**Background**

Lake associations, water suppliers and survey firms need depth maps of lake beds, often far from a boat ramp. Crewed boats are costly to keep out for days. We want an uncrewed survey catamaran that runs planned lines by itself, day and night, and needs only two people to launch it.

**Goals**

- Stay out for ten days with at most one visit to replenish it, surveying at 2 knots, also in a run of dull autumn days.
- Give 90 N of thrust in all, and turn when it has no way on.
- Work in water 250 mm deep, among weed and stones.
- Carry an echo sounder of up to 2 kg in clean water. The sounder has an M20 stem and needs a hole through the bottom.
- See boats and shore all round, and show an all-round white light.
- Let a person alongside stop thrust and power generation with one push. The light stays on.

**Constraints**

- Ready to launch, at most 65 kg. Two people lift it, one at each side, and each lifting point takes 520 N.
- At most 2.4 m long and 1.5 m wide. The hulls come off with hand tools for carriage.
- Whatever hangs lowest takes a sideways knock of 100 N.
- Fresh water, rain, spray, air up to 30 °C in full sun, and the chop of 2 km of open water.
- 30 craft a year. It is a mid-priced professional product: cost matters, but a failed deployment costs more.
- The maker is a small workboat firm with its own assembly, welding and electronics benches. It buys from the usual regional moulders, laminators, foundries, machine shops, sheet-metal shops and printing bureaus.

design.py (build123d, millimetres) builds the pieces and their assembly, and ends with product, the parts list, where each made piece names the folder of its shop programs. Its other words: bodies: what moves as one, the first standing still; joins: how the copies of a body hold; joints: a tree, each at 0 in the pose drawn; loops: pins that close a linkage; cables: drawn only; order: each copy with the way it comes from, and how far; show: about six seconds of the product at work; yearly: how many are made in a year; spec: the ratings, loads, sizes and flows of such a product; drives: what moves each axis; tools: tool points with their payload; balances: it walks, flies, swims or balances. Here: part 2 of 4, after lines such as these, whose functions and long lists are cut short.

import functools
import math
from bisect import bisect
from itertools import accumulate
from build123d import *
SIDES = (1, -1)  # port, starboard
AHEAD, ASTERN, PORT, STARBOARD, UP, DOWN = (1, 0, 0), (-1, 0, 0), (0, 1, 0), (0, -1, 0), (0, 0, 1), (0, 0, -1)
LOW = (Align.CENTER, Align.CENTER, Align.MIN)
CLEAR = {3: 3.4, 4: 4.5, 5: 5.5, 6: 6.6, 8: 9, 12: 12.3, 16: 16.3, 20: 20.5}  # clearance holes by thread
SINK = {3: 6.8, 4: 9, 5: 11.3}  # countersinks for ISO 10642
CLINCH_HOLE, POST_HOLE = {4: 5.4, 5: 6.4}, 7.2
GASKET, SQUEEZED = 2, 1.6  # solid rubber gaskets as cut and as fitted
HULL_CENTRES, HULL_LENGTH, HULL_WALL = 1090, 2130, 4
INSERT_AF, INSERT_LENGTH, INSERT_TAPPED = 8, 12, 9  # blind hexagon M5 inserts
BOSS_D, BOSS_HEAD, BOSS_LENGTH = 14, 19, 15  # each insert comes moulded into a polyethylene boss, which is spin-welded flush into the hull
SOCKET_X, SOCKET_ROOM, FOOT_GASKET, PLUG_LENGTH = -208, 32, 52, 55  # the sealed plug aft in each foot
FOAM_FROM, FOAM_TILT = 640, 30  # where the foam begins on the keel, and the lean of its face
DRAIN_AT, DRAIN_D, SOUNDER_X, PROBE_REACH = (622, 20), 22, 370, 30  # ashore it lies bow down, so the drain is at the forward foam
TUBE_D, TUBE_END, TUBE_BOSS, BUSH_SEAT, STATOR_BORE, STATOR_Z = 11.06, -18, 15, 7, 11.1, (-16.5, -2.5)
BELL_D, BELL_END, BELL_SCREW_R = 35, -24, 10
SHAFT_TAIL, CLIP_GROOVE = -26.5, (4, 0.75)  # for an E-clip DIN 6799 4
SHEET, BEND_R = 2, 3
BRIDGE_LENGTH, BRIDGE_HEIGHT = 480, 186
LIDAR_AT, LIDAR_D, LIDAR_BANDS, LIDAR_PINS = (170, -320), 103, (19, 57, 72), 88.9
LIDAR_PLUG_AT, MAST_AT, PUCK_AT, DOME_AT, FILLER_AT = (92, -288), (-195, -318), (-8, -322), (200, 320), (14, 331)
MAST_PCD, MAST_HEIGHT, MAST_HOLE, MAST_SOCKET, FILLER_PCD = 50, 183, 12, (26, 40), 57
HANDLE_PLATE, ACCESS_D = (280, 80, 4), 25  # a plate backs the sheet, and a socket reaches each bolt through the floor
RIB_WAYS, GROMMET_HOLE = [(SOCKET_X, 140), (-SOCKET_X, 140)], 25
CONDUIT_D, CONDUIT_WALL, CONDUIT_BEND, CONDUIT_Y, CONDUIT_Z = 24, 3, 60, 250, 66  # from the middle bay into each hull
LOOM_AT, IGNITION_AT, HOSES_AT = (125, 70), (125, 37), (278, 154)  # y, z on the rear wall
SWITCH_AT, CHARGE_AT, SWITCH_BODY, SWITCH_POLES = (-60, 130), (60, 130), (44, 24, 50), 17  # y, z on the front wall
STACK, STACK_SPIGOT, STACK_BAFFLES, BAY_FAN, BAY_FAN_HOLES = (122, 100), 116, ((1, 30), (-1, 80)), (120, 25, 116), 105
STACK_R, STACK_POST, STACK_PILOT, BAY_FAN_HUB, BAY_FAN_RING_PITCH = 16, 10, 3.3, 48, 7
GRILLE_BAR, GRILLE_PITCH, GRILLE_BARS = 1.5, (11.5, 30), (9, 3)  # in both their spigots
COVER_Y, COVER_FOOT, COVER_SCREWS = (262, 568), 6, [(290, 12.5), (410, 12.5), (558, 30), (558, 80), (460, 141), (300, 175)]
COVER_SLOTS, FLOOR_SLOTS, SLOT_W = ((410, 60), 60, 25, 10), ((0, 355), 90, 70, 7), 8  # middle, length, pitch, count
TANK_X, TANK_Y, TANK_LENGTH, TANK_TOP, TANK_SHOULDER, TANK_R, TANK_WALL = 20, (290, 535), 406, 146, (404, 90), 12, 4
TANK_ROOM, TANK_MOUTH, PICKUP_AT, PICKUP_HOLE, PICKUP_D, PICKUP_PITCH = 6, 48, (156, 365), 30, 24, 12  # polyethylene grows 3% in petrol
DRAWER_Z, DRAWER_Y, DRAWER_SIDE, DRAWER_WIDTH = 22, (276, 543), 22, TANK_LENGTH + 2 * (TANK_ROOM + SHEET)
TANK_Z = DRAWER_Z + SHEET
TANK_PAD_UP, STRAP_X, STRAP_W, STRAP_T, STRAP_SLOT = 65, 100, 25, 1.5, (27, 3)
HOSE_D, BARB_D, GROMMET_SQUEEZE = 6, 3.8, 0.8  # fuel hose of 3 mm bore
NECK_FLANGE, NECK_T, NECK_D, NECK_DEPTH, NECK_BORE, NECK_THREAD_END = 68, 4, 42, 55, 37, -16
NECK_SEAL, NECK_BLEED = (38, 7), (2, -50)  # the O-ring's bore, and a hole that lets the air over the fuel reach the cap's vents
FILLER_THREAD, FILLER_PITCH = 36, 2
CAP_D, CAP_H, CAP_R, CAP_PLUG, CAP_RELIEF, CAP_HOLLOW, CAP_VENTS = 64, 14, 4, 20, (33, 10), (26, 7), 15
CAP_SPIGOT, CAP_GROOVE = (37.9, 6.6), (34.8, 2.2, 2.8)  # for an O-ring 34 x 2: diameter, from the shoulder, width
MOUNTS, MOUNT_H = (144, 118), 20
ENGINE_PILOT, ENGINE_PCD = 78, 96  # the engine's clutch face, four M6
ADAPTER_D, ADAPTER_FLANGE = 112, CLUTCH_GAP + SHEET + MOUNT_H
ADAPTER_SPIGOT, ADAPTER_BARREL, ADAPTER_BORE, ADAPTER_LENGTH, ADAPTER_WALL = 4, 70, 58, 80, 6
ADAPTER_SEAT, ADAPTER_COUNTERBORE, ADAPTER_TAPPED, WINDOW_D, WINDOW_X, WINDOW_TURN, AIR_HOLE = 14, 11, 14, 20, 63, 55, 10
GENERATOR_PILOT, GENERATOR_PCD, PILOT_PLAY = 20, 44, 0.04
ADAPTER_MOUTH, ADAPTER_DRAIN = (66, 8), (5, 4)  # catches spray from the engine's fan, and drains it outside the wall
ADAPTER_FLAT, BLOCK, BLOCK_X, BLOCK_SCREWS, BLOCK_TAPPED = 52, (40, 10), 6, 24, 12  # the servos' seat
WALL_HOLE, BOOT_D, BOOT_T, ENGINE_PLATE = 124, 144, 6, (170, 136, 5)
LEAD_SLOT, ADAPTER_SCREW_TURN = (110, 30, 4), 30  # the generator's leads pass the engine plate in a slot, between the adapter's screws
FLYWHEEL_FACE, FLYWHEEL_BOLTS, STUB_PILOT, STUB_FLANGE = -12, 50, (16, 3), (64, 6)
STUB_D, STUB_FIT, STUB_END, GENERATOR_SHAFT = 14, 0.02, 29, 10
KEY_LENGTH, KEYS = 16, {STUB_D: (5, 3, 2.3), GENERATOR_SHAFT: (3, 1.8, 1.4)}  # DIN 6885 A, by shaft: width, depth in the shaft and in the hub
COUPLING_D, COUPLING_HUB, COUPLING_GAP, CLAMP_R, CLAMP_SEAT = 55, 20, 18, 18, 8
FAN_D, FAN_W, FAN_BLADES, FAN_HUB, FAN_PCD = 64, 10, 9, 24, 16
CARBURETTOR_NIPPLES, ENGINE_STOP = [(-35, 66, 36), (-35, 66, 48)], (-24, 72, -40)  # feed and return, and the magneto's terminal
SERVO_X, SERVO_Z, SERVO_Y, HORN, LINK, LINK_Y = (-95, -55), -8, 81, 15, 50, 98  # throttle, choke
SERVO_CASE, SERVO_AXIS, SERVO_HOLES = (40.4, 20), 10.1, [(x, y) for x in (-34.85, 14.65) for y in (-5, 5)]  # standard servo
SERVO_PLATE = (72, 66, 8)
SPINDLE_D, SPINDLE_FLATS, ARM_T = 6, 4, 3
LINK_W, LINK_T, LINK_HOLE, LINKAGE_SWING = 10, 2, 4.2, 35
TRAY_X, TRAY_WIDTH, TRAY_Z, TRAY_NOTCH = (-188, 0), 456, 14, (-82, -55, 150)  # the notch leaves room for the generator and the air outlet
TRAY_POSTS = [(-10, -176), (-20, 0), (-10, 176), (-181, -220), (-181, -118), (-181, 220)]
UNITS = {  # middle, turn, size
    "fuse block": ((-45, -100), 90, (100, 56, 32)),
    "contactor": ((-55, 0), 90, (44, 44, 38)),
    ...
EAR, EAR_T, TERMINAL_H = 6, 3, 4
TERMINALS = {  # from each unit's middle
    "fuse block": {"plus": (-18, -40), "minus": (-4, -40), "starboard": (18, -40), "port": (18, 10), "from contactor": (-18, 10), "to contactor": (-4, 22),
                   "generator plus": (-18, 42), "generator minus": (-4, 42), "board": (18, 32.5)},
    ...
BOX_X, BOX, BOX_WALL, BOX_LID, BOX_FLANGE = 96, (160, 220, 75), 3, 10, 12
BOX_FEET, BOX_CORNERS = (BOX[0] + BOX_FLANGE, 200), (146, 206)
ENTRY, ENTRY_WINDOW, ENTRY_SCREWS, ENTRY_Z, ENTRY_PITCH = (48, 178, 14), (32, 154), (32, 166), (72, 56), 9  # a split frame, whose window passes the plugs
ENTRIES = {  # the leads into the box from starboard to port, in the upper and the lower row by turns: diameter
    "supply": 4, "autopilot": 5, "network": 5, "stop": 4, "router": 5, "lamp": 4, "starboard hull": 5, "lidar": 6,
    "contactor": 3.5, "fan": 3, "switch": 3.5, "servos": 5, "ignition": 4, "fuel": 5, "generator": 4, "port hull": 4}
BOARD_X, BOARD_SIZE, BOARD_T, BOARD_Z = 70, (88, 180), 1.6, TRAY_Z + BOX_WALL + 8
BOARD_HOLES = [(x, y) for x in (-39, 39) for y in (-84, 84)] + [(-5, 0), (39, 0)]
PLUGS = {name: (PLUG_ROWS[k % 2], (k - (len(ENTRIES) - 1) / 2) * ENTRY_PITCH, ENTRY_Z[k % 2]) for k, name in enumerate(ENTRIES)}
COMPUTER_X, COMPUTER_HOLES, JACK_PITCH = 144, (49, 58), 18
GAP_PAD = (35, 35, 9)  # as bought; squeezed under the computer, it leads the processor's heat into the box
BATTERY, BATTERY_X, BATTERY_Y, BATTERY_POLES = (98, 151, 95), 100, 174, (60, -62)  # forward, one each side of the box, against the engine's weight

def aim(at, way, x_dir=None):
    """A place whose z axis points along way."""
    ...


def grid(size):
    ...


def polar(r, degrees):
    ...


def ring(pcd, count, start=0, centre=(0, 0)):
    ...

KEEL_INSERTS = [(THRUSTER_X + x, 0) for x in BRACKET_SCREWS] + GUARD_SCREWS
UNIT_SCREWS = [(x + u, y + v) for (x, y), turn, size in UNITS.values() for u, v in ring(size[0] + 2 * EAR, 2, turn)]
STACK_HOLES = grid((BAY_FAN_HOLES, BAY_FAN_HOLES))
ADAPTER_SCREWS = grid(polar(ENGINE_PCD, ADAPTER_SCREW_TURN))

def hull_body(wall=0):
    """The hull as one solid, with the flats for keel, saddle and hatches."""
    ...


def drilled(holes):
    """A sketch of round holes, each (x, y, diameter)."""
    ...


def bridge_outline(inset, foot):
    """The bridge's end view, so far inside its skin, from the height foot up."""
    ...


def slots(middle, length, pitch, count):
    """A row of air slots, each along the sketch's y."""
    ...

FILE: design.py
def make_bay_cover():  # on the front wall; air enters by its slots and leaves by those in the floor; x is to port, y up
    with BuildPart() as cover:
        with BuildSketch() as sketch:
            Polygon(*[(y, COVER_FOOT) for y in COVER_Y], *[(y, BRIDGE_HEIGHT) for y in COVER_Y[::-1]], align=None)
            add(bridge_outline(SHEET + 1, 0), mode=Mode.INTERSECT)
            fillet(sketch.vertices().filter_by(lambda v: round(v.X) in COVER_Y), 5)
            add(slots(*COVER_SLOTS), mode=Mode.SUBTRACT)
            add(drilled([(*at, CLEAR[4]) for at in COVER_SCREWS]), mode=Mode.SUBTRACT)
        extrude(amount=SHEET)
    return cover.part


def tank_outline(inset=0):
    with BuildSketch() as sketch:
        Polygon((TANK_Y[0], TANK_Z), (TANK_Y[1], TANK_Z), (TANK_Y[1], TANK_SHOULDER[1]), (TANK_SHOULDER[0], TANK_TOP), (TANK_Y[0], TANK_TOP), align=None)
        fillet(sketch.vertices(), TANK_R + 2)
        if inset:
            offset(amount=-inset)
    return sketch.sketch


@functools.cache
def tank_body(wall=0):
    with BuildPart() as body:
        with BuildSketch(Plane.YZ.offset(TANK_X)):
            add(tank_outline(wall))
        extrude(amount=TANK_LENGTH / 2 - wall, both=True)
        fillet([edge for face in body.faces().filter_by(Axis.X) for edge in face.edges()], TANK_R - wall)
    return body.part


TANK_HOLES = [(*FILLER_AT, TANK_MOUTH), (*PICKUP_AT, PICKUP_HOLE)]


def make_fuel_tank():  # 9.3 litres, with both its openings on top
    with BuildPart() as tank:
        add(tank_body())
        add(tank_body(TANK_WALL), mode=Mode.SUBTRACT)
        with BuildSketch(Plane.XY.offset(TANK_TOP)):
            add(drilled(TANK_HOLES))
        extrude(amount=-2 * TANK_WALL, mode=Mode.SUBTRACT)
    return tank.part


def make_filler_neck():
    seal, step = NECK_SEAL[0] / 2, NECK_T - NECK_SEAL[1]
    with BuildPart() as neck:
        with BuildSketch(Plane.XZ):
            Polygon((seal + 0.6, NECK_T), (seal, NECK_T - 1.5), (seal, step), (FILLER_THREAD / 2, step), (FILLER_THREAD / 2, NECK_THREAD_END), (NECK_BORE / 2, NECK_THREAD_END), (NECK_BORE / 2, -NECK_DEPTH),
                    (NECK_D / 2 - 1, -NECK_DEPTH), (NECK_D / 2, 2 - NECK_DEPTH), (NECK_D / 2, 0), (NECK_FLANGE / 2, 0), (NECK_FLANGE / 2, NECK_T), align=None)
        revolve(axis=Axis.Z)
        with Locations(*[(x, y, NECK_T) for x, y in ring(FILLER_PCD, 3, 90)]):
            CounterSinkHole(CLEAR[4] / 2, SINK[4] / 2, NECK_T, 90)
        with Locations(aim((NECK_D / 2, 0, NECK_BLEED[1]), AHEAD)):
            Hole(NECK_BLEED[0] / 2, 5)
    return neck.part


def make_filler_cap():  # its rim is knurled; it seals with an O-ring, and stops on the neck's flange
    r, spigot, (groove, start, width) = FILLER_THREAD / 2, CAP_SPIGOT[0] / 2, CAP_GROOVE
    with BuildPart() as cap:
        Cylinder(CAP_D / 2, CAP_H, align=LOW)
        fillet(cap.faces().sort_by(Axis.Z)[-1].edges(), CAP_R)
        with BuildSketch(Plane.XZ):  # threaded plug, relief, and the O-ring's spigot
            Polygon((0, 0), (0, -CAP_PLUG), (r - 1.5, -CAP_PLUG), (r, 1.5 - CAP_PLUG), (r, -CAP_RELIEF[1]), (CAP_RELIEF[0] / 2, -CAP_RELIEF[1]), (CAP_RELIEF[0] / 2, -CAP_SPIGOT[1]), (spigot, -CAP_SPIGOT[1]),
                    (spigot, -start - width), (groove / 2, -start - width), (groove / 2, -start), (spigot, -start), (spigot, 0), align=None)
        revolve(axis=Axis.Z)
        with Locations((0, 0, -CAP_PLUG)):
            Cylinder(CAP_HOLLOW[0] / 2, CAP_PLUG + CAP_HOLLOW[1], align=LOW, mode=Mode.SUBTRACT)
        with Locations(*ring(CAP_VENTS, 2)):
            Hole(2.5)
    return cap.part


def flat_ring(bore, outside, thick):
    with BuildPart() as washer:
        Cylinder(outside / 2, thick, align=LOW)
        Hole(bore / 2)
    return washer.part


def make_neck_gasket():
    with BuildPart() as gasket:
        add(flat_ring(NECK_D, NECK_FLANGE, GASKET))
        with Locations(*ring(FILLER_PCD, 3, 90)):
            Hole(CLEAR[4] / 2)
    return gasket.part


def make_tray():
    (aft, fore), half, (x, near, far) = TRAY_X, TRAY_WIDTH / 2, TRAY_NOTCH
    with BuildPart() as tray:
        with BuildSketch() as sketch:
            Polygon((aft, -half), (fore, -half), (fore, half), (aft, half), (aft, far), (x, far), (x, near), (aft, near), align=None)
            fillet(sketch.vertices(), 5)
            add(drilled([*((*at, CLEAR[4]) for at in TRAY_POSTS), *((*at, CLINCH_HOLE[4]) for at in UNIT_SCREWS)]), mode=Mode.SUBTRACT)
        extrude(amount=SHEET)
    return tray.part


def make_control_board():
    with BuildPart() as board:
        with BuildSketch():
            RectangleRounded(*BOARD_SIZE, 3)
            with Locations(*BOARD_HOLES):
                Circle(1.6, mode=Mode.SUBTRACT)
        extrude(amount=BOARD_T)
    return board.part


# ---------------------------------------------------------------- generator set: Z is the crank's axis, forward; X is up

def make_adapter():
    """Holds engine and generator in line by their pilots. The coupling runs close in its bore, and the bridge's air leaves by that gap, which keeps spray out."""
    inner = ADAPTER_LENGTH - ADAPTER_WALL
    spigot, mouth = (ENGINE_PILOT - PILOT_PLAY) / 2, ADAPTER_MOUTH[0] / 2
    with BuildPart() as adapter:
        with BuildSketch(Plane.XZ):
            Polygon((ADAPTER_BORE / 2, ADAPTER_MOUTH[1] + 1), (ADAPTER_BORE / 2 + 1, ADAPTER_MOUTH[1]), (mouth, ADAPTER_MOUTH[1]),
                    (mouth, 1 - ADAPTER_SPIGOT), (mouth + 1, -ADAPTER_SPIGOT), (spigot - 0.5, -ADAPTER_SPIGOT), (spigot, 0.5 - ADAPTER_SPIGOT), (spigot, 0), (ADAPTER_D / 2, 0), (ADAPTER_D / 2, ADAPTER_FLANGE - 1),
                    (ADAPTER_D / 2 - 1, ADAPTER_FLANGE), (ADAPTER_BARREL / 2, ADAPTER_FLANGE), (ADAPTER_BARREL / 2, ADAPTER_LENGTH - 1), (ADAPTER_BARREL / 2 - 1, ADAPTER_LENGTH),
                    (GENERATOR_PILOT / 2, ADAPTER_LENGTH), (GENERATOR_PILOT / 2, inner), (ADAPTER_BORE / 2, inner), align=None)
        revolve(axis=Axis.Z)
        with Locations(*[(x, y, ADAPTER_FLANGE) for x, y in ring(ENGINE_PCD, 4, 45)]):
            CounterBoreHole(CLEAR[6] / 2, ADAPTER_COUNTERBORE / 2, ADAPTER_FLANGE - ADAPTER_SEAT, ADAPTER_FLANGE)
        with Locations(*[(x, y, ADAPTER_FLANGE) for x, y in ADAPTER_SCREWS]):
            Hole(3, ADAPTER_TAPPED)
            Hole(2.5, ADAPTER_TAPPED + 4)
        for d, start in ((CLEAR[4], 45), (AIR_HOLE, 0)):
            with Locations(*[(x, y, ADAPTER_LENGTH) for x, y in ring(GENERATOR_PCD, 4, start)]):
                Hole(d / 2, ADAPTER_WALL)
        with Locations(*[aim((x, y, WINDOW_X), (x, y, 0)) for x, y in ring(ADAPTER_BARREL, 4, WINDOW_TURN)]):  # the generator's air enters here, and a key reaches its hub
            Hole(WINDOW_D / 2, 10)
        with Locations(aim((-ADAPTER_D / 2, 0, ADAPTER_DRAIN[1]), (-1, 0, 0))):
            Hole(ADAPTER_DRAIN[0] / 2, ADAPTER_D / 2 - mouth + 2)
        with Locations((0, -ADAPTER_FLAT, 0)):  # the servo block's seat, to port
            Box(ADAPTER_D, 10, 2 * BLOCK_X, align=(Align.CENTER, Align.MAX, Align.MIN), mode=Mode.SUBTRACT)
        with Locations(*[aim((s * BLOCK_SCREWS / 2, -ADAPTER_FLAT, BLOCK_X), (0, -1, 0)) for s in SIDES]):
            Hole(2.5, BLOCK_TAPPED)
            Hole(2.1, BLOCK_TAPPED + 3)
    return adapter.part


def key_seat(shaft, end):
    """The floor of a keyway on the +X side of a shaft, with its middle under a hub that ends at end."""
    return Plane((shaft / 2 - KEYS[shaft][1], 0, end - COUPLING_HUB / 2), UP, AHEAD)


def key(shaft):
    with BuildPart() as bar:
        with BuildSketch():
            SlotOverall(KEY_LENGTH, KEYS[shaft][0])
        extrude(amount=KEYS[shaft][0])
    return bar.part

def make_stub_shaft():  # takes the clutch's place on the flywheel
    back, front, pilot, r = FLYWHEEL_FACE - STUB_PILOT[1], FLYWHEEL_FACE + STUB_FLANGE[1], (STUB_PILOT[0] - PILOT_PLAY) / 2, (STUB_D - STUB_FIT) / 2
    with BuildPart() as stub:
        with BuildSketch(Plane.XZ) as profile:
            Polygon((0, back), (pilot - 0.5, back), (pilot, back + 0.5), (pilot, FLYWHEEL_FACE), (STUB_FLANGE[0] / 2, FLYWHEEL_FACE), (STUB_FLANGE[0] / 2, front), (r, front),
                    (r, STUB_END - 0.5), (r - 0.5, STUB_END), (0, STUB_END), align=None)
            fillet(profile.vertices().sort_by_distance((r, front))[0], 2)
        revolve(axis=Axis.Z)
        with Locations(*ring(FLYWHEEL_BOLTS, 2, 90)):
            Hole(CLEAR[6] / 2)
        with Locations(key_seat(STUB_D, STUB_END)):
            add(key(STUB_D), mode=Mode.SUBTRACT)
    return stub.part


def make_engine_plate():
    with BuildPart() as plate:
        with BuildSketch():
            RectangleRounded(ENGINE_PLATE[1], ENGINE_PLATE[0], 10)
            add(drilled([(0, 0, ADAPTER_BARREL + 1), *((*at, CLEAR[6]) for at in grid(MOUNTS[::-1]) + ADAPTER_SCREWS)]), mode=Mode.SUBTRACT)
            RectangleRounded(*LEAD_SLOT, mode=Mode.SUBTRACT)
        extrude(amount=ENGINE_PLATE[2])
    return plate.part


def make_adapter_boot():  # closed-cell foam: closes the rear wall round the adapter, and follows it as the mounts give
    return flat_ring(ADAPTER_D - 4, BOOT_D, BOOT_T)


def make_fan():  # on the end of the generator's bell, and draws air through it
    with BuildPart() as fan:
        Cylinder(FAN_HUB / 2, FAN_W, align=LOW)
        with Locations((0, 0, FAN_W - 2)):
            Cylinder(FAN_D / 2, 2, align=LOW)
        with BuildSketch():
            with PolarLocations(FAN_D / 2 - 5.5, FAN_BLADES, 180 / FAN_BLADES):
                SlotOverall(10, 1.6)
        extrude(amount=FAN_W)
        with Locations(*ring(FAN_PCD, 3)):
            Hole(CLEAR[3] / 2)
    return fan.part


SERVO_PITCH, BLOCK_HEIGHT = SERVO_X[1] - SERVO_X[0], SERVO_Y - SERVO_PLATE[2] - ADAPTER_FLAT
SERVO_PLATE_SCREWS = [(s * BLOCK_SCREWS / 2 - SERVO_Z, BLOCK_X - sum(SERVO_X) / 2) for s in SIDES]


def make_servo_plate():
    """Reaches aft from the adapter to the carburettor. x is up from the servos' axes, y forward from midway between them"""
    mid, reach = SERVO_AXIS - SERVO_CASE[0] / 2, SERVO_PLATE_SCREWS[0][1] + BLOCK[1] / 2
    (low, high), half = (mid - SERVO_PLATE[1] / 2, mid + SERVO_PLATE[1] / 2), SERVO_PLATE[0] / 2
    with BuildPart() as plate:
        with BuildSketch() as sketch:
            Polygon((low, -half), (high, -half), (high, half), (BLOCK[0] / 2 - SERVO_Z, reach - BLOCK[1]), (BLOCK[0] / 2 - SERVO_Z, reach), (-BLOCK[0] / 2 - SERVO_Z, reach),
                    (-BLOCK[0] / 2 - SERVO_Z, half + BLOCK[1]), (low, half), align=None)
            fillet(sketch.vertices(), 4)
            for s in SIDES:
                with Locations((0, s * SERVO_PITCH / 2)):
                    with Locations((mid, 0)):
                        RectangleRounded(SERVO_CASE[0] + 0.6, SERVO_CASE[1] + 0.6, 0.5, mode=Mode.SUBTRACT)
                    with Locations(*SERVO_HOLES):
                        Circle(2, mode=Mode.SUBTRACT)
            with Locations(*SERVO_PLATE_SCREWS):
                Circle(CLEAR[5] / 2, mode=Mode.SUBTRACT)
        extrude(amount=-SERVO_PLATE[2])
    return plate.part


def make_servo_block():  # between the adapter's flat and the servo plate
    with BuildPart() as block:
        Box(*BLOCK, BLOCK_HEIGHT, align=LOW)
        with GridLocations(BLOCK_SCREWS, 0, 2, 1):
            Hole(CLEAR[5] / 2)
    return block.part


def spindle_end(play=0):
    """The two flats on a spindle of the carburettor."""
    with BuildSketch() as sketch:
        Circle((SPINDLE_D + play) / 2)
        Rectangle(SPINDLE_FLATS + play, 2 * SPINDLE_D, mode=Mode.INTERSECT)
    return sketch.sketch


def make_carburettor_arm():  # takes the place of the throttle's cable drum, and of the choke's hand lever
    with BuildPart() as arm:
        with BuildSketch():
            with Locations((0, HORN / 2)):
                SlotCenterToCenter(HORN, LINK_W + 2, rotation=90)
            add(spindle_end(0.1), mode=Mode.SUBTRACT)
        extrude(amount=ARM_T)
        with Locations((0, HORN)):
            Hole(1.5)
    return arm.part


def make_servo_link():
    with BuildPart() as link:
        with BuildSketch():
            with Locations((LINK / 2, 0)):
                SlotCenterToCenter(LINK, LINK_W)
            with Locations((0, 0), (LINK, 0)):
                Circle(LINK_HOLE / 2, mode=Mode.SUBTRACT)
        extrude(amount=LINK_T)
    return link.part


# ---------------------------------------------------------------- bought: the engine, from the crank's axis on its clutch face

def block(x, y, z, r=0):
    """A box between the given limits, with its edges rounded."""
    with BuildPart() as box:
        with Locations((sum(x) / 2, sum(y) / 2, sum(z) / 2)):
            Box(x[1] - x[0], y[1] - y[0], z[1] - z[0])
        if r:
            fillet(box.edges(), r)
    return box.part


def rod(start, end, d):
    run = Vector(end) - Vector(start)
    return Solid.make_cylinder(d / 2, run.length, Plane(start, z_dir=run))


def turned(*profile):
    """A solid about Z through the points (radius, z)."""
    with BuildPart() as solid:
        with BuildSketch(Plane.XZ):
            Polygon(*profile, align=None)
        revolve(axis=Axis.Z)
    return solid.part


def cushion(plane, outline, span, corner, edge):
    """An outline with round corners, drawn out along the plane's normal over span, with round edges."""
    with BuildPart() as solid:
        with BuildSketch(plane.offset(span[0])) as sketch:
            Polygon(*outline, align=None)
            fillet(sketch.vertices(), corner)
        extrude(amount=span[1] - span[0], dir=plane.z_dir)
        fillet([e for face in solid.faces().filter_by(plane) for e in face.edges()], edge)
    return solid.part


ALONG_CRANK = aim((0, 0, 0), AHEAD, UP)
LEVER_Z = SERVO_Z + LINK
CAP_AT, CAP_WAY = Vector(-163, 70, -28), Vector(-10, 7, 0).normalized()


@functools.cache
def make_engine_crankcase():
    with BuildPart() as case:
        add(ALONG_CRANK * turned((0, 0), (58, 0), (66, -8), (66, -42), (42, -46), (42, -126), (47, -128), (47, -142), (0, -142)))  # fan housing and crankcase
        add([block((-134, -122), (-58, 0), (z, z + 5), 2) for z in (-26, -14, -2)])  # ribs by the oil filler
        add(rod((-92, 0, 30), (-92, 0, 128), 48))  # cylinder and its fins
        add([block((-122, -62), (-32, 32), (z, z + 3)) for z in range(50, 120, 10)])
        add(block((-110, -44), (52, 92), (25, 58), 3))  # carburettor
        add(rod((-92, 0, 44), (-92, 60, 44), 20))
        add([rod((-50, y, z), (x, y, z), BARB_D) for x, y, z in CARBURETTOR_NIPPLES])  # of its diaphragm pump
        add(rod((ENGINE_STOP[0], 45, ENGINE_STOP[2]), ENGINE_STOP, 8))
        add(ALONG_CRANK * turned((0, 0), (ENGINE_PILOT / 2, 0), (ENGINE_PILOT / 2, -35), (7.55, -35), (7.55, -100), (0, -100)), mode=Mode.SUBTRACT)
        add([rod((0, y, z), (-14, y, z), 6) for y, z in ring(ENGINE_PCD, 4, 45)], mode=Mode.SUBTRACT)
        add([rod((x, 60, LEVER_Z), (x, 93, LEVER_Z), SPINDLE_D + 0.1) for x in SERVO_X], mode=Mode.SUBTRACT)
    return case.part


def make_engine_flywheel():  # with the crank's nose; Z is forward
    with BuildPart() as wheel:
        add(turned((0, -100), (7.5, -100), (7.5, -34), (37, -34), (37, FLYWHEEL_FACE), (STUB_PILOT[0] / 2, FLYWHEEL_FACE), (STUB_PILOT[0] / 2, -17), (0, -17)))
        with Locations(*[(x, y, FLYWHEEL_FACE) for x, y in ring(FLYWHEEL_BOLTS, 2, 90)]):
            Hole(3, 14)
    return wheel.part


def make_engine_spindle():  # throttle or choke, in the servo's frame; they are drawn side by side
    top = LINK_Y - SERVO_Y
    with BuildPart() as spindle:
        add(rod((0, 0, 60 - SERVO_Y), (0, 0, top - ARM_T), SPINDLE_D))
        extrude(spindle_end(), top - 0.2)
        with Locations((0, 0, top)):
            Hole(1.5, 8)
    return spindle.part


@functools.cache
def make_engine_muffler():
    with BuildPart() as muffler:
        add(cushion(Plane.YZ, [(-99, 12), (-44, 12), (-44, 118), (-58, 118), (-99, 80)], (-127, -68), 5, 3))
        add([block((x, x + 4), (-102, -90), (6, 22), 1) for x in range(-124, -72, 9)])
        add(rod((-106, -95, 57), (-106, -108, 57), 13))  # outlet
        add(rod((-92, -50, 84), (-92, -32, 84), 22))
        add(rod((-106, -90, 57), (-106, -109, 57), 9), mode=Mode.SUBTRACT)
    return muffler.part


def make_engine_cover():
    with BuildPart() as cover:
        add(cushion(Plane.XZ, [(-146, 18), (-30, 18), (-30, 112), (-66, 153), (-130, 153), (-146, 116)], (-46, 52), 15, 11))  # hood over the cylinder
        add(cushion(Plane.YZ, [(-107, 24), (-20, 24), (-20, 134), (-60, 134), (-107, 88)], (-135, -61), 9, 6))  # over the muffler
        add(cushion(Plane.YZ, [(-76, 24), (44, 24), (44, 108), (-48, 108), (-74, 76)], (-70, -4), 10, 7))  # over the fan
        add(block((-86, -66), (-109, -100), (30, 84), 2))
        add(block((-126, -58), (-36, 36), (0, 132)), mode=Mode.SUBTRACT)
        add(cushion(Plane.YZ, [(-103, 0), (-30, 0), (-30, 126), (-59, 126), (-103, 84)], (-131, -65), 5, 3), mode=Mode.SUBTRACT)
        add(ALONG_CRANK * turned((0, 0), (66, 0), (66, -47), (47, -47), (47, -142), (53, -142), (53, -150), (0, -150)), mode=Mode.SUBTRACT)
        add([block((-140, -120), (-100, -58), (z, z + 6)) for z in range(32, 116, 12)], mode=Mode.SUBTRACT)  # louvres behind the muffler
        add([block((-124, x), (-110, -70), (z, z + 5)) for x, z in ((-90, 76), (-88, 88), (-96, 100), (-104, 112))], mode=Mode.SUBTRACT)
        add(block((-121, -91), (-110, -95), (44, 70), 3), mode=Mode.SUBTRACT)  # window round the outlet
        add(block((-150, -144), (-38, 30), (58, 110)), mode=Mode.SUBTRACT)  # panel
        add([block((-150, -120), (-34, 26), (z, z + 5)) for z in (118, 128, 138)], mode=Mode.SUBTRACT)
        add([block((x, x + 7), (-60, -30), (133, 145)) for x in (-116, -102, -88)], mode=Mode.SUBTRACT)  # by the spark plug
        add([rod((-92, 0, 44), (-92, 60, 44), 22), make_engine_starter()], mode=Mode.SUBTRACT)
    return cover.part


def make_engine_air_cleaner():
    with BuildPart() as cleaner:
        add(cushion(Plane.YZ, [(46, 58), (112, 58), (112, 112), (94, 144), (46, 144)], (-126, -50), 12, 9))
        add([block((-128, -120), (62, 100), (z, z + 3), 1) for z in (76, 88, 100)])
    return cleaner.part


@functools.cache
def make_engine_starter():
    with BuildPart() as starter:
        with BuildSketch(Plane.XY):
            with BuildLine():
                Polyline((-182, 25), (-182, 21), (-180, 21), (-180, 0), (-142, 0), (-142, 52), (-154, 52))
                RadiusArc((-154, 52), (-182, 25), -36)
            make_face()
        revolve(axis=Axis.X)
        add([(Rot(turn, 0, 0) * block((-170, -156), (38, 60), (-2, 2))) for turn in range(105, 360, 25)], mode=Mode.SUBTRACT)  # air slots
        add(block((-160, -143), (-16, 30), (-68, -40), 4))  # tank guard
        add(rod((-152, 20, 20), (-152, 50, 48), 14))  # rope guide and grip
        add(Location((-153, 52, 52), (0, 0, -20)) * block((-22, 22), (-7, 7), (-6, 6), 5))
    return starter.part


def make_engine_tank():  # stays dry: the carburettor draws from the main tank
    with BuildPart() as tank:
        add(cushion(Plane.YZ, [(-99, 3), (-99, -44), (-66, -80), (66, -80), (66, -52), (-36, -52), (-66, 3)], (-121, -50), 11, 8))
        add(block((-142, -100), (-58, 66), (-78, -50), 10))
        add(block((-126, -58), (-72, 40), (-90, -70), 8))  # skid
        add(block((-141, -112), (49, 76), (-70, -14), 9))
        add(rod(CAP_AT - CAP_WAY * 34, CAP_AT, 32))  # filler neck
        add([make_engine_crankcase(), make_engine_starter()], mode=Mode.SUBTRACT)
    return tank.part


def make_engine_tank_cap():
    with BuildPart() as cap:
        with Locations(aim(CAP_AT, CAP_WAY)):
            Cylinder(21, 22, align=LOW)
            with PolarLocations(21, 10):
                Box(4, 4, 20, align=LOW)
    return cap.part


# ---------------------------------------------------------------- bought: generator, coupling, servos and motors

GENERATOR_D, GENERATOR_LENGTH, GENERATOR_BEARINGS = 63, 74, (1, 56)


def wound_stator(bore, outside, z, overhang):
    """Twelve wound teeth on a ring."""
    with BuildPart() as stator:
        with BuildSketch(Plane.XY.offset(z[0])):
            Circle(outside / 2)
            Circle(outside / 2 - 1.2, mode=Mode.SUBTRACT)
            with PolarLocations(outside / 2, 12, 15):
                Rectangle(4, outside / 20, mode=Mode.SUBTRACT)
            Circle(bore / 2 + 2)
            with PolarLocations((bore + outside) / 4, 12):
                Rectangle((outside - bore) / 2 - 1, outside / 14)
        extrude(amount=z[1] - z[0])
        with Locations((0, 0, sum(z) / 2)):
            with PolarLocations((bore + outside) / 4 + 0.6, 12):
                Box((outside - bore) / 2 - 4.4, outside / 8, z[1] - z[0] + 2 * overhang)
        Hole(bore / 2)
    return stator.part


def make_generator_stator():
    with BuildPart() as stator:
        add(turned((7, -2), (GENERATOR_PILOT / 2 - PILOT_PLAY / 2, -2), (GENERATOR_PILOT / 2 - PILOT_PLAY / 2, 0), (GENERATOR_D / 2, 0), (GENERATOR_D / 2, 10), (13, 10), (13, 62), (11, 62), (11, 56), (9, 56), (9, 7), (11, 7), (11, 1), (7, 1)))
        add(wound_stator(26, 52, (15, 58), 3))
        add(block((25, 32), (-13.5, 13.5), (1, 9)))  # phase and Hall leads
        for d, start, depth in ((4, 45, 8), (AIR_HOLE, 0, 10)):
            add([rod((x, y, 0), (x, y, depth), d) for x, y in ring(GENERATOR_PCD, 4, start) if d == 4 or x < 1], mode=Mode.SUBTRACT)
    return stator.part


def make_generator_rotor():
    tip, r = STUB_END + COUPLING_GAP - ADAPTER_LENGTH, GENERATOR_SHAFT / 2
    with BuildPart() as rotor:
        add(turned((0, tip), (r - 0.5, tip), (r, tip + 0.5), (r, 62), (6.5, 62), (6.5, 66), (26.5, 66), (26.5, 11), (GENERATOR_D / 2, 11), (GENERATOR_D / 2, GENERATOR_LENGTH - 3),
                   (GENERATOR_D / 2 - 3, GENERATOR_LENGTH), (0, GENERATOR_LENGTH)))
        add([rod((x, y, 60), (x, y, GENERATOR_LENGTH), 11) for x, y in ring(36, 6)], mode=Mode.SUBTRACT)
        with Locations(*[(x, y, GENERATOR_LENGTH) for x, y in ring(FAN_PCD, 3)]):
            Hole(1.5, 8)
        add(Rot(0, 0, 180) * key_seat(GENERATOR_SHAFT, tip + COUPLING_HUB).location * key(GENERATOR_SHAFT), mode=Mode.SUBTRACT)
    return rotor.part


def make_bearing_inner():
    return flat_ring(GENERATOR_SHAFT, 13.8, 6)


def make_bearing_outer():
    return flat_ring(14, 22, 6)


def jaws(count):
    """Sectors of the coupling's rim, the first on +X."""
    with BuildSketch() as sketch:
        for k in range(count):
            Polygon(*[polar(r, 360 * k / count + turn) for r, turn in ((16, -14), (COUPLING_D, -14), (COUPLING_D, 14), (16, 14))], align=None)
        Circle(COUPLING_D / 2, mode=Mode.INTERSECT)
    return sketch.sketch


def jaw_hub(bore):
    """Its jaws stand on z = 0; the keyway is on +X, and the slit with its screw on -X."""
    width, _, depth = KEYS[bore]
    with BuildPart() as hub:
        with Locations((0, 0, -COUPLING_HUB)):
            Cylinder(COUPLING_D / 2, COUPLING_HUB, align=LOW)
        extrude(jaws(3), COUPLING_GAP - 2, dir=UP)
        Hole(bore / 2)
        add([block((0, bore / 2 + depth), (-width / 2, width / 2), (-COUPLING_HUB, 0)), block((-COUPLING_D, 0), (-0.75, 0.75), (-COUPLING_HUB, 0))], mode=Mode.SUBTRACT)
        for d, y in ((10.5, CLAMP_SEAT), (CLEAR[6], 0), (6, -COUPLING_D)):
            add(rod((-CLAMP_R, y, -COUPLING_HUB / 2), (-CLAMP_R, COUPLING_D, -COUPLING_HUB / 2), d), mode=Mode.SUBTRACT)
    return hub.part


def make_engine_hub():
    return jaw_hub(STUB_D)


def make_generator_hub():
    return jaw_hub(GENERATOR_SHAFT)


def make_spider():
    with BuildPart() as spider:
        with BuildSketch():
            Circle(COUPLING_D / 2 - 0.5)
            Circle(10, mode=Mode.SUBTRACT)
            add(jaws(6), mode=Mode.SUBTRACT)
        extrude(amount=COUPLING_GAP)
    return spider.part


def make_mount_plate():
    return turned((3, 0), (9.7, 0), (9.7, 2), (4.7, 2), (4.7, 7), (0, 7), (0, 6), (3, 6))


def make_mount_rubber():
    return turned((4.7, 2), (10, 2), (10, MOUNT_H - 2), (4.7, MOUNT_H - 2), (4.7, MOUNT_H - 7), (0, MOUNT_H - 7), (0, 7), (4.7, 7))


def make_servo_case():
    mid = SERVO_AXIS - SERVO_CASE[0] / 2
    with BuildPart() as case:
        add(block((mid - SERVO_CASE[0] / 2, SERVO_AXIS), (-10, 10), (-26.7, 10), 1))
        with BuildSketch():
            with Locations((mid, 0)):
                RectangleRounded(54.5, SERVO_CASE[1], 1.6)
            with Locations(*SERVO_HOLES):
                Circle(2.2, mode=Mode.SUBTRACT)
        extrude(amount=2.5)
        add([rod((0, 0, 9), (0, 0, 11.6), 13), rod((-8, 0, 9), (-8, 0, 11.6), 10)])
        add(rod((0, 0, 5), (0, 0, 12), 6), mode=Mode.SUBTRACT)
    return case.part


def make_servo_output():  # with its horn
    top = LINK_Y - SERVO_Y
    with BuildPart() as output:
        with BuildSketch(Plane.XY.offset(top)):
            with Locations((0, HORN / 2)):
                SlotCenterToCenter(HORN, 8, rotation=90)
        extrude(amount=-4)
        add(turned((0, 5), (2.95, 5), (2.95, 12), (4.5, 12), (4.5, top), (2.7, top), (2.7, top + 1.5), (0, top + 1.5)))
        with Locations((0, HORN)):
            Hole(1.5)
    return output.part


def make_link_screw():
    return socket_head(turned((0, -3.5), (1.5, -3.5), (1.5, 0), (2, 0), (2, 2.5), (3.5, 2.5), (3.5, 5), (0, 5)), 2, 5, 1.5)


def make_thruster_stator():
    return wound_stator(STATOR_BORE, 28, STATOR_Z, 1.2)


def make_thruster_rotor():
    with BuildPart() as bell:
        add(turned((2.5, BELL_END), (BELL_D / 2, BELL_END), (BELL_D / 2, -1), (16.3, -1), (16.3, -20), (5, -20), (5, TUBE_END - 1.1), (2.5, TUBE_END - 1.1)))
        with Locations((0, 0, sum(STATOR_Z) / 2)):
            with PolarLocations(15.4, 14):
                Box(2, 5.4, STATOR_Z[1] - STATOR_Z[0])
        add([rod((x, y, BELL_END), (x, y, -19), d) for d, start in ((3, 90), (5, 0)) for x, y in ring(2 * BELL_SCREW_R, 2, start)], mode=Mode.SUBTRACT)
    return bell.part


def make_bush():
    return turned((2.5, -4), (3.2, -4), (3.53, -3.5), (3.53, 0), (5.5, 0), (5.5, 1), (2.5, 1))


# ---------------------------------------------------------------- bought: sensors, lamp and antennas; z = 0 lies on the sheet

def make_lidar_base():
    r, top = LIDAR_D / 2, LIDAR_BANDS[0]
    with BuildPart() as base:
        add(turned((3.175, 0), (r - 1, 0), (r, 1), (r, top), (6.05, top), (6.05, 12), (0, 12), (0, 9), (3.175, 9)))
        add([rod((x, y, -3), (x, y, 1), 4) for x, y in ring(LIDAR_PINS, 2)])
        add(rod((*polar(r - 2, LIDAR_LEAD), 9), (*polar(r + 6, LIDAR_LEAD), 9), 10))
    return base.part


LIDAR_LEAD = math.degrees(math.atan2(LIDAR_PLUG_AT[1] - LIDAR_AT[1], LIDAR_PLUG_AT[0] - LIDAR_AT[0]))


def make_lidar_window():
    r, (low, high, _) = LIDAR_D / 2, LIDAR_BANDS
    return turned((r - 3, low), (r - 0.7, low), (r - 0.7, high), (r - 3, high))


def make_lidar_cap():
    r, (_, low, high) = LIDAR_D / 2, LIDAR_BANDS
    return turned((0, high - 4), (r - 3, high - 4), (r - 3, low), (r, low), (r, high - 4), (r - 2, high - 2), (r - 14, high), (0, high))


def make_lidar_head():  # turns behind the window
    low, high, _ = LIDAR_BANDS
    with BuildPart() as head:
        add(turned((0, 12), (6, 12), (6, low + 1), (44, low + 1), (44, high + 6), (0, high + 6)))
        add(block((32, 50), (-40, 40), (low + 4, high + 2)), mode=Mode.SUBTRACT)
        add([rod((30, y, 39), (38, y, 39), 26) for y in (-15, 15)])
    return head.part


def make_lamp_base():
    with BuildPart() as base:
        add(turned((4, -4), (MAST_HOLE / 2 - 0.2, -4), (MAST_HOLE / 2 - 0.2, 0), (32, 0), (32, 4), (19, 5), (17, 14), (14, 30), (14, 40), (4, 40)))
        add(rod((0, -17, 34), (0, 22, 34), 11))  # the clamp of its hinge
        add(rod((0, 20, 34), (0, 26, 34), 16))
        add([rod((0, 0, MAST_SOCKET[0]), (0, 0, MAST_SOCKET[1]), 16), *(rod((x, y, 0), (x, y, 4), CLEAR[4]) for x, y in ring(MAST_PCD, 3))], mode=Mode.SUBTRACT)
        add([rod((x, y, 4), (x, y, 20), 9) for x, y in ring(MAST_PCD, 3)], mode=Mode.SUBTRACT)
    return base.part


def make_lamp_post():
    return turned((0, MAST_SOCKET[0] + 1), (8, MAST_SOCKET[0] + 1), (8, MAST_SOCKET[1]), (11, MAST_SOCKET[1]), (11, 78), (13, 79), (13, 83), (10, 84), (10, 100), (12, 109), (25, 121), (27, 130), (0, 130))


def make_lamp_lens():
    with BuildPart() as lens:
        add(turned((0, 130), (27, 130), (27, 133), (24.5, 134), (23, MAST_HEIGHT), (0, MAST_HEIGHT)))
        fillet(lens.faces().sort_by(Axis.Z)[-1].edges(), 6)
    return lens.part


def make_puck_antenna():
    with BuildPart() as puck:
        with BuildSketch(Plane.XZ):
            with BuildLine():
                Polyline((32, 24), (0, 24), (0, -10), (6, -10), (6, 0), (52, 0), (52, 5))
                RadiusArc((52, 5), (32, 24), -30)
            make_face()
        revolve(axis=Axis.Z)
    return puck.part


def make_dome_antenna():
    with BuildPart() as dome:
        add(turned((0, -10), (6, -10), (6, 0), (24, 0), (24, 18), (0, 18)))
        fillet(dome.faces().sort_by(Axis.Z)[-1].edges(), 13)
    return dome.part


def make_stub_antenna():
    return turned((0, -9), (4, -9), (4, 0), (8, 0), (8, 4), (5.5, 7), (4.5, 41), (3, 43), (0, 43))


def make_whip_mount():  # z points aft, x up
    with BuildPart() as mount:
        add(turned((0, -10), (6, -10), (6, 0), (14, 0), (14, 3), (9, 5), (7, 14), (7, 42), (0, 42)))
        add(aim((0, 0, 35), AHEAD) * turned((0, -8), (6, -8), (6, 14), (10, 16), (10, 36), (6, 42), (0, 42)))
    return mount.part


def make_whip():
    with BuildPart() as whip:
        add(aim((0, 0, 35), AHEAD) * turned((0, 42), (4.5, 42), (3.5, 80), (2, 82), (0, 82)))
    return whip.part


def make_stop_button():
    return turned((0, -34), (8, -34), (8, -14), (10, -14), (10, 0), (12.5, 0), (12.5, 1.5), (9, 2), (8, 3.5), (0, 4))


def make_lidar_plug():  # x points to the lidar
    with BuildPart() as plug:
        add(turned((0, -10), (6, -10), (6, 0), (10, 0), (10, 2), (7, 3), (7, 14), (5, 16), (0, 16)))
        add(rod((0, 0, 9), (16, 0, 9), 11))
    return plug.part


def make_sounder():  # z = 0 lies under the keel
    with BuildPart() as sounder:
        for z, a, b in ((0, 60, 24), (-24, 42, 20)):
            with BuildSketch(Plane.XY.offset(z)):
                Ellipse(a, b)
        loft()
        Cylinder(10, 14, align=LOW)
    return sounder.part


def make_leak_probe():  # lies under the keel gland's locknut
    with BuildPart() as probe:
        Cylinder(13, 1.5, align=LOW)
        add([block((0, PROBE_REACH), (-7, 7), (0, 1.5)), block((PROBE_REACH - 8, PROBE_REACH + 8), (-8, 8), (0, 8), 1)])
        Hole(CLEAR[16] / 2)
    return probe.part


# ---------------------------------------------------------------- bought: supply, fuel and electronics

def make_buoyancy_foam():  # poured with the hull nearly on end; its cells are closed, and it keys round two bosses, so it needs no bulkhead
    with BuildPart() as foam:
        add(hull_body(HULL_WALL))
        split(bisect_by=Plane((FOAM_FROM, 0, 0), z_dir=Vector(AHEAD).rotate(Axis.Y, FOAM_TILT)))
        with Locations(*[(x, y) for x, y in KEEL_INSERTS if x > FOAM_FROM]):
            Cylinder(BOSS_D / 2, BOSS_LENGTH, align=LOW, mode=Mode.SUBTRACT)
    return foam.part


def make_battery():
    with BuildPart() as battery:
        add(block(*[(-v / 2, v / 2) for v in BATTERY[:2]], (0, BATTERY[2]), 2.5))
        with Locations(*[(s * BATTERY_POLES[0] / 2, BATTERY_POLES[1], BATTERY[2]) for s in SIDES]):  # poles, under their caps
            Cylinder(7, 6, align=LOW)
    return battery.part


def strap(y, floor, top, radius, buckle):
    """Webbing round a load and under the sheet that carries it; top: the load's upper corners."""
    with BuildPart() as band:
        with BuildSketch(Plane.YZ) as inside:
            Polygon((y[0], floor), (y[1], floor), *top, align=None)
            fillet(inside.vertices().filter_by(lambda v: v.Y > floor + SHEET), radius)
            load = inside.sketch_local
            offset(amount=STRAP_T)
            add(load, mode=Mode.SUBTRACT)
        extrude(amount=STRAP_W / 2, both=True)
        add(block((-14, 14), *buckle, 2))
    return band.part


def make_tank_strap():
    return strap(TANK_Y, DRAWER_Z, [(TANK_Y[1], TANK_SHOULDER[1]), (TANK_SHOULDER[0], TANK_TOP), (TANK_Y[0], TANK_TOP)], TANK_R + 2, ((340, 368), (TANK_TOP + 1, TANK_TOP + 8)))


def make_battery_strap():
    ends, top = (-BATTERY[1] / 2, BATTERY[1] / 2), SHEET + BATTERY[2]
    return strap(ends, 0, [(y, top) for y in ends[::-1]], 2.5, ((-14, 14), (top + 1, top + 8)))


PICKUP_Z, PICKUP_REACH = HOSES_AT[1] - TANK_TOP, 29


def make_tank_outlet():
    """z = 0 is the top of the tank. To starboard, from aft: feed and return barbs, and the level probe's lead."""
    foot, r = TANK_Z + TANK_WALL + 4 - TANK_TOP, PICKUP_D / 2
    with BuildPart() as pickup:
        add(turned((0, -12), (r - 1, -12), (r + 0.5, -6.2), (r, -6.2), (r, 2), (20, 2), (20, 13), (0, 13)))
        add([rod((-6, 0, foot), (-6, 0, 0), 6), rod((6, 0, foot), (6, 0, 0), 8)])  # dip tube and probe
        add([rod((k * PICKUP_PITCH, 0, PICKUP_Z), (k * PICKUP_PITCH, -PICKUP_REACH, PICKUP_Z), d) for k, d in ((-1, BARB_D), (0, BARB_D), (1, 7))])
        add([rod((-6, 0, foot), (-6, 0, PICKUP_Z + 2), 4), rod((-4, 0, PICKUP_Z), (-PICKUP_PITCH - 2, 0, PICKUP_Z), 3.6), rod((0, -7, -12), (0, -7, PICKUP_Z + 2), 3),
             *(rod((x, y, PICKUP_Z), (x, -PICKUP_REACH, PICKUP_Z), 2.6) for x, y in ((-PICKUP_PITCH, 0), (0, -7)))], mode=Mode.SUBTRACT)
    return pickup.part


def grommet(hole, bore, panel):
    """z = 0 is the middle of the panel; its flange lies on top, and its bead is pushed through."""
    h, r = panel / 2, hole / 2
    return turned((bore / 2, h + 2), (r + 2, h + 2), (r + 3, h + 1), (r + 3, h), (r, h), (r, -h), (r + 1.2, -h), (r - 1, -h - 2), (bore / 2, -h - 2))


def make_grommet():
    return grommet(GROMMET_HOLE, 19, SHEET)


def make_tank_grommet():
    return grommet(TANK_MOUTH, NECK_D - 2 * GROMMET_SQUEEZE, TANK_WALL)


def make_outlet_grommet():
    return grommet(PICKUP_HOLE, PICKUP_D - 2 * GROMMET_SQUEEZE, TANK_WALL)


def make_access_plug():  # z = 0 is the underside of the floor, and z points down
    r = ACCESS_D / 2
    return turned((0, 1.2), (r + 3, 1.2), (r + 3, 0), (r, 0), (r, -SHEET), (r + 1, -SHEET), (r - 1, -SHEET - 3), (r - 3, -SHEET - 3), (r - 3, 0), (0, 0))


def make_conduit_bush():  # z = 0 is the conduit's mouth
    r = CONDUIT_D / 2 - CONDUIT_WALL
    return turned((r - 1, -10), (r - 0.4, -10), (r + 0.1, -8), (r + 0.1, 0), (CONDUIT_D / 2, 0), (CONDUIT_D / 2, 2), (r, 2), (r - 1, 1))


def make_vent_valve():
    return turned((1, -6), (2.5, -6), (2.5, 0), (4.5, 0), (4.5, 4), (3.5, 5), (3.5, 12), (2.5, 13), (1, 13))


def make_drawer_pad():
    return turned((0, 0), (11, 0), (9, DRAWER_Z - SHEET), (0, DRAWER_Z - SHEET))


def unit(name, fins=0):
    """A potted unit with two ears and its terminals on top."""
    _, turn, (length, width, height) = UNITS[name]
    with BuildPart() as case:
        with BuildSketch():
            RectangleRounded(length, width, 3, rotation=turn)
        extrude(amount=height)
        with BuildSketch():
            RectangleRounded(length + 4 * EAR, 14, 3, rotation=turn)
            with Locations(*ring(length + 2 * EAR, 2, turn)):
                Circle(CLEAR[4] / 2, mode=Mode.SUBTRACT)
        extrude(amount=EAR_T)
        if fins:
            with Locations(Location((0, 0, height / 2 + 2), (0, 0, turn))):
                with GridLocations((length - 14) / fins, width, fins, 2):
                    Box(2.5, 6, height, mode=Mode.SUBTRACT)
        with Locations(*[(x, y, height) for x, y in TERMINALS[name].values()]):
            Cylinder(5, TERMINAL_H, align=LOW)
    return case.part


def make_fuse_block():
    with BuildPart() as fuses:
        add(unit("fuse block"))
        with Locations(*[(0, y, UNITS["fuse block"][2][2]) for y in (-27, -19, -11, -3)]):  # blade fuses
            Box(19, 5, 8, align=LOW)
    return fuses.part


def make_contactor():
    return unit("contactor")


def make_generator_controller():
    return unit("generator controller", 12)


def make_thruster_controller():
    return unit("port controller", 8)


def make_router():
    return unit("router", 6)


def make_autopilot():
    return unit("autopilot")


def make_ignition_relay():
    return unit("ignition relay")

def make_main_switch():  # z = 0 lies on the outside of the wall, and x is up
    deep, wide, high = SWITCH_BODY
    with BuildPart() as switch:
        add(block((-high / 2, high / 2), (-wide / 2, wide / 2), (2 - deep, -SHEET), 1.5))
        add(turned((0, -SHEET), (6, -SHEET), (6, 8), (3.5, 12), (3, 26), (0, 27)))  # bushing, and the toggle in its boot
        add([rod((k * SWITCH_POLES, 0, -SHEET - deep), (k * SWITCH_POLES, 0, 3 - deep), 10) for k in (-1, 0, 1)])
    return switch.part


def make_charge_socket():  # with its cap
    return turned((0, -16), (10, -16), (10, 0), (13.5, 0), (13.5, 3), (12, 4), (12, 16), (11, 17), (0, 17))


def make_bay_fan_frame():  # it blows toward +z
    side, high, bore = BAY_FAN
    with BuildPart() as frame:
        with BuildSketch():
            RectangleRounded(side, side, 4)
            add(drilled([(0, 0, bore), *((*at, 4.3) for at in STACK_HOLES)]), mode=Mode.SUBTRACT)
        extrude(amount=high)
        with BuildSketch(Plane.XY.offset(high)):  # guard rings and struts, and the motor on them
            for r in range(bore // 2 - BAY_FAN_RING_PITCH, BAY_FAN_HUB // 2, -BAY_FAN_RING_PITCH):
                Circle(r)
                Circle(r - GRILLE_BAR, mode=Mode.SUBTRACT)
            Circle(BAY_FAN_HUB / 2)
            for turn in (0, 90):
                Rectangle(side, 4, rotation=turn)
        extrude(amount=-3)
        add(rod((0, 0, 5), (0, 0, high), BAY_FAN_HUB - 5.2))
    return frame.part


def make_bay_fan_rotor():
    hub = BAY_FAN_HUB / 2
    with BuildPart() as rotor:
        for turn in range(0, 360, 72):
            with BuildSketch(Plane((*polar(hub - 4, turn), 11), (*polar(1, turn + 90), 0), (*polar(1, turn), 0))):
                Rectangle(28, 1.4, rotation=40)
            extrude(amount=BAY_FAN[2] / 2 - hub + 1.5)
        Cylinder(hub, BAY_FAN[1] - 3.2, align=LOW)
        with Locations((0, 0, 4.9)):
            Cylinder(hub - 2.5, BAY_FAN[1], align=LOW, mode=Mode.SUBTRACT)
        split(bisect_by=Plane.XY.offset(1))
    return rotor.part


ENTRY_PLACE = aim((BOX_X - BOX[0] / 2, 0, sum(ENTRY_Z) / 2), ASTERN, UP)
BOARD_POSTS = [(BOARD_X + x, y) for x, y in BOARD_HOLES] + [(COMPUTER_X + x, y) for x, y in grid(COMPUTER_HOLES)]
BOX_LID_SCREWS, BOX_TOP = [(BOX_X + x, y) for x, y in grid(BOX_CORNERS)], TRAY_Z + BOX[2]


def make_box():
    with BuildPart() as box:
        with BuildSketch(Plane((BOX_X, 0, TRAY_Z))):  # flanges
            RectangleRounded(BOX[0] + 2 * BOX_FLANGE, BOX[1], 7)
            with Locations(*grid(BOX_FEET)):
                Circle(CLEAR[4] / 2, mode=Mode.SUBTRACT)
        extrude(amount=BOX_WALL)
        for inset in (0, BOX_WALL):
            with BuildSketch(Plane((BOX_X, 0, TRAY_Z + inset))):
                RectangleRounded(BOX[0] - 2 * inset, BOX[1] - 2 * inset, 7 - inset)
            extrude(amount=BOX[2], mode=Mode.SUBTRACT if inset else Mode.ADD)
        add([rod((x, y, TRAY_Z + 1), (x, y, BOX_TOP), 11) for x, y in BOX_LID_SCREWS] + [rod((x, y, TRAY_Z + 1), (x, y, BOARD_Z), 6) for x, y in BOARD_POSTS])
        add([rod((x, y, BOX_TOP - 12), (x, y, BOX_TOP), 4) for x, y in BOX_LID_SCREWS] + [rod((x, y, BOARD_Z - 7), (x, y, BOARD_Z), 3) for x, y in BOARD_POSTS], mode=Mode.SUBTRACT)
        with BuildSketch(Plane(ENTRY_PLACE)):  # the wall is thicker round the window
            Rectangle(*ENTRY[:2])
        extrude(amount=-2 * BOX_WALL)
        with BuildSketch(Plane(ENTRY_PLACE)):
            RectangleRounded(*ENTRY_WINDOW, 3)
            add(drilled([(*at, 4) for at in grid(ENTRY_SCREWS)]))
        extrude(amount=-2 * BOX_WALL, mode=Mode.SUBTRACT)
    return box.part


def make_entry_frame():  # it is laid round the finished leads, each in a slit grommet; x is up, y to port
    with BuildPart() as frame:
        with BuildSketch():
            RectangleRounded(*ENTRY[:2], 4)
            add(drilled([*((*at, CLEAR[4]) for at in grid(ENTRY_SCREWS)), *((z - sum(ENTRY_Z) / 2, y, ENTRIES[name] + 0.2) for name, (_, y, z) in PLUGS.items())]), mode=Mode.SUBTRACT)
        extrude(amount=ENTRY[2])
    return frame.part


def make_box_lid():
    with BuildPart() as lid:
        add(block((BOX_X - BOX[0] / 2, BOX_X + BOX[0] / 2), (-BOX[1] / 2, BOX[1] / 2), (BOX_TOP, BOX_TOP + BOX_LID)))
        fillet(lid.edges().filter_by(Axis.Z), 7)
        with BuildSketch(Plane((BOX_X, 0, BOX_TOP))):
            RectangleRounded(BOX[0] - 2 * BOX_WALL, BOX[1] - 2 * BOX_WALL, 4)
            with Locations(*grid(BOX_CORNERS)):
                Circle(5.5, mode=Mode.SUBTRACT)
        extrude(amount=BOX_LID - 2.5, mode=Mode.SUBTRACT)
        with Locations(*[(x, y, BOX_TOP + BOX_LID) for x, y in BOX_LID_SCREWS]):
            CounterBoreHole(CLEAR[4] / 2, 4, 4)
    return lid.part


def make_computer():
    with BuildPart() as computer:
        with BuildSketch():
            with Locations((0, -10)):
                RectangleRounded(56, 85, 3)
            with Locations(*grid(COMPUTER_HOLES)):
                Circle(1.6, mode=Mode.SUBTRACT)
        extrude(amount=BOARD_T)
        add([block((x - 7, x + 7), (-52, -35), (BOARD_T, 16)) for x in (-JACK_PITCH, 0, JACK_PITCH)] + [block((-27, -22), (-24, 24), (BOARD_T, 10)), block((-16, 16), (-16, 22), (BOARD_T, 5))])
        add([block((x - 1, x + 1), (-16, 22), (5, 15)) for x in range(-15, 16, 5)])
    return computer.part


def make_gap_pad():
    with BuildPart() as pad:
        Box(*GAP_PAD, align=LOW)
    return pad.part


# ---------------------------------------------------------------- bought: fittings and fasteners

def hexagon(across, z, bore=0):
    with BuildPart() as nut:
        with BuildSketch(Plane.XY.offset(z[0])):
            RegularPolygon(across / 2, 6, major_radius=False)
            if bore:
                Circle(bore / 2, mode=Mode.SUBTRACT)
        extrude(amount=z[1] - z[0])
    return nut.part


def socket_head(blank, key, top, depth):
    with BuildPart() as screw:
        add(blank)
        add(hexagon(key, (top - depth, top)), mode=Mode.SUBTRACT)
    return screw.part


def shank(d, length):
    return [(0, -length), (0.4 * d, -length), (d / 2, 0.1 * d - length)]


def cap_screw(d, length):
    head, key = {3: (5.5, 2.5), 4: (7, 3), 5: (8.5, 4), 6: (10, 5), 6.35: (9.5, 4.8)}[d]
    return socket_head(turned(*shank(d, length), (d / 2, 0), (head / 2, 0), (head / 2, 0.9 * d), (0.45 * head, d), (0, d)), key, d, 0.55 * d)


def sunk_screw(d, length):
    return socket_head(turned(*shank(d, length), (d / 2, -0.62 * d), (1.12 * d, 0), (0, 0)), {3: 2, 4: 2.5, 5: 3}[d], 0, 0.4 * d)


def button_screw(d, length):
    return socket_head(turned(*shank(d, length), (d / 2, 0), (0.95 * d, 0), (0.95 * d, 0.08 * d), (0.8 * d, 0.3 * d), (0.4 * d, 0.55 * d), (0, 0.55 * d)), {3: 2, 4: 2.5, 5: 3}[d], 0.55 * d, 0.3 * d)


def hexagon_bolt(d, length):
    across, high = {6: (10, 4), 8: (13, 5.3)}[d]
    with BuildPart() as bolt:
        add([turned(*shank(d, length), (d / 2, 0), (0, 0)), hexagon(across, (0, high))])
    return bolt.part


def make_flange_bolt():  # DIN 6921 M6 x 12
    with BuildPart() as bolt:
        add([turned(*shank(6, 12), (3, 0), (7.1, 0), (7.1, 1.1), (5, 2), (0, 2)), hexagon(10, (1, 6.6))])
    return bolt.part


def set_screw(d, length):
    return socket_head(turned(*shank(d, length), (d / 2, 0), (0, 0)), d / 2, 0, d / 2)


def tapping_screw(d, length):
    head, high = {2.9: (2.75, 2.4), 4.2: (4, 3.5)}[d]
    with BuildPart() as screw:
        add(turned((0, -length), (0.1 * d, -length), (d / 2, 0.8 * d - length), (d / 2, 0), (head, 0), (head, 0.58 * high), (0.65 * head, high), (0, high)))
        add([block((-d / 2, d / 2), (-0.35, 0.35), (high / 2, high)), block((-0.35, 0.35), (-d / 2, d / 2), (high / 2, high))], mode=Mode.SUBTRACT)
    return screw.part


CLINCH_BODY, BLIND_DEPTH = {4: (7.9, 2), 5: (8.7, 2)}, 6.2


def clinch_nut(d):
    outside, high = CLINCH_BODY[d]
    return turned((d / 2, -0.9), (CLINCH_HOLE[d] / 2, -0.9), (CLINCH_HOLE[d] / 2, 0), (outside / 2, 0), (outside / 2, high), (d / 2, high))


def blind_nut(d):
    r, (outside, high) = CLINCH_HOLE[d] / 2, CLINCH_BODY[d]
    return turned((d / 2, -0.9), (r, -0.9), (r, 0), (outside / 2, 0), (outside / 2, high), (r, high), (r, 10.3), (0, 10.3), (0, BLIND_DEPTH), (d / 2, BLIND_DEPTH))


def make_shaft_clip():
    with BuildPart() as clip:
        add(flat_ring(CLIP_GROOVE[0], 9, 0.7))
        add(block((0, 5), (-1.65, 1.65), (0, 1)), mode=Mode.SUBTRACT)
    return clip.part


def make_cap_ring():
    with BuildPart() as o_ring:
        Torus(18, 1)
    return o_ring.part


def make_hull_insert():  # z = 0 is its face; its waist, which holds it against a pull, is not drawn
    with BuildPart() as insert:
        add(hexagon(INSERT_AF, (-INSERT_LENGTH, 0)))
        Hole(2.5, INSERT_TAPPED)
    return insert.part


def hull_boss(proud):
    """z = 0 is the hull's face; its insert stands so far out of it."""
    r, head = BOSS_D / 2, BOSS_HEAD / 2
    with BuildPart() as boss:
        add(turned((0, 0), (0, -BOSS_LENGTH), (r, -BOSS_LENGTH), (r, r - head), (head, 0)))
        add(hexagon(INSERT_AF, (proud - INSERT_LENGTH, 0)), mode=Mode.SUBTRACT)
    return boss.part


def post(high):
    return turned((0, 0), (POST_HOLE / 2, 0), (POST_HOLE / 2, high), (2, high), (2, 3), (0, 3))


def gland(d, across, thread_length, lead):
    """As tightened on a lead of that diameter."""
    with BuildPart() as body:
        add([turned((0, -thread_length), (d / 2, -thread_length), (d / 2, 0), (0.58 * across, 0), (0.58 * across, 1), (d / 2, 1), (d / 2, 7), (0.49 * across, 7), (0.49 * across, 17), (0.37 * across, 22), (0, 22)),
             hexagon(across, (0, 4.5)), hexagon(across, (7, 15))])
        Hole(lead / 2 + 0.1)
    return body.part


DRAIN_FLANGE = (32, 6)


def make_drain_socket():  # it ends flush with the hull's floor
    return turned((8, -HULL_WALL), (DRAIN_D / 2, -HULL_WALL), (DRAIN_D / 2, 0), (DRAIN_FLANGE[0] / 2, 0), (DRAIN_FLANGE[0] / 2, 2), (12, DRAIN_FLANGE[1]), (8, DRAIN_FLANGE[1]))


def make_drain_plug():
    return socket_head(turned((0, -10), (8, -10), (8, 0), (11.5, 0), (11.5, 2), (10, 3), (0, 3)), 8, 3, 6)


def make_blanking_plug():
    return socket_head(turned((0, -14), (10, -14), (10, 0), (15, 0), (15, 2), (11, 4), (0, 4)), 8, 4, 6)


def make_foot_socket():
    return turned((0, -12), (10, -12), (10, 0), (13.5, 0), (13.5, 3), (9, 3), (9, 13), (0, 13))


def make_foot_plug():  # made up in the open, it passes the saddle's hole and hangs in the hull
    return turned((9, 0), (12.5, 0), (12.5, 16), (11, 17), (11, PLUG_LENGTH - 3), (9.5, PLUG_LENGTH), (0, PLUG_LENGTH), (0, 11), (9, 11))


def make_loom_socket():
    return turned((0, -14), (10, -14), (10, 0), (13.5, 0), (13.5, 3), (10, 4), (10, 20), (0, 20))


# ---------------------------------------------------------------- where each copy stands

def on(frames, spots, z=0, way=UP):
    """Places at the spots (x, y) and the height z of each frame."""
    return [frame * aim((x, y, z), way, AHEAD) for frame in frames for x, y in spots]
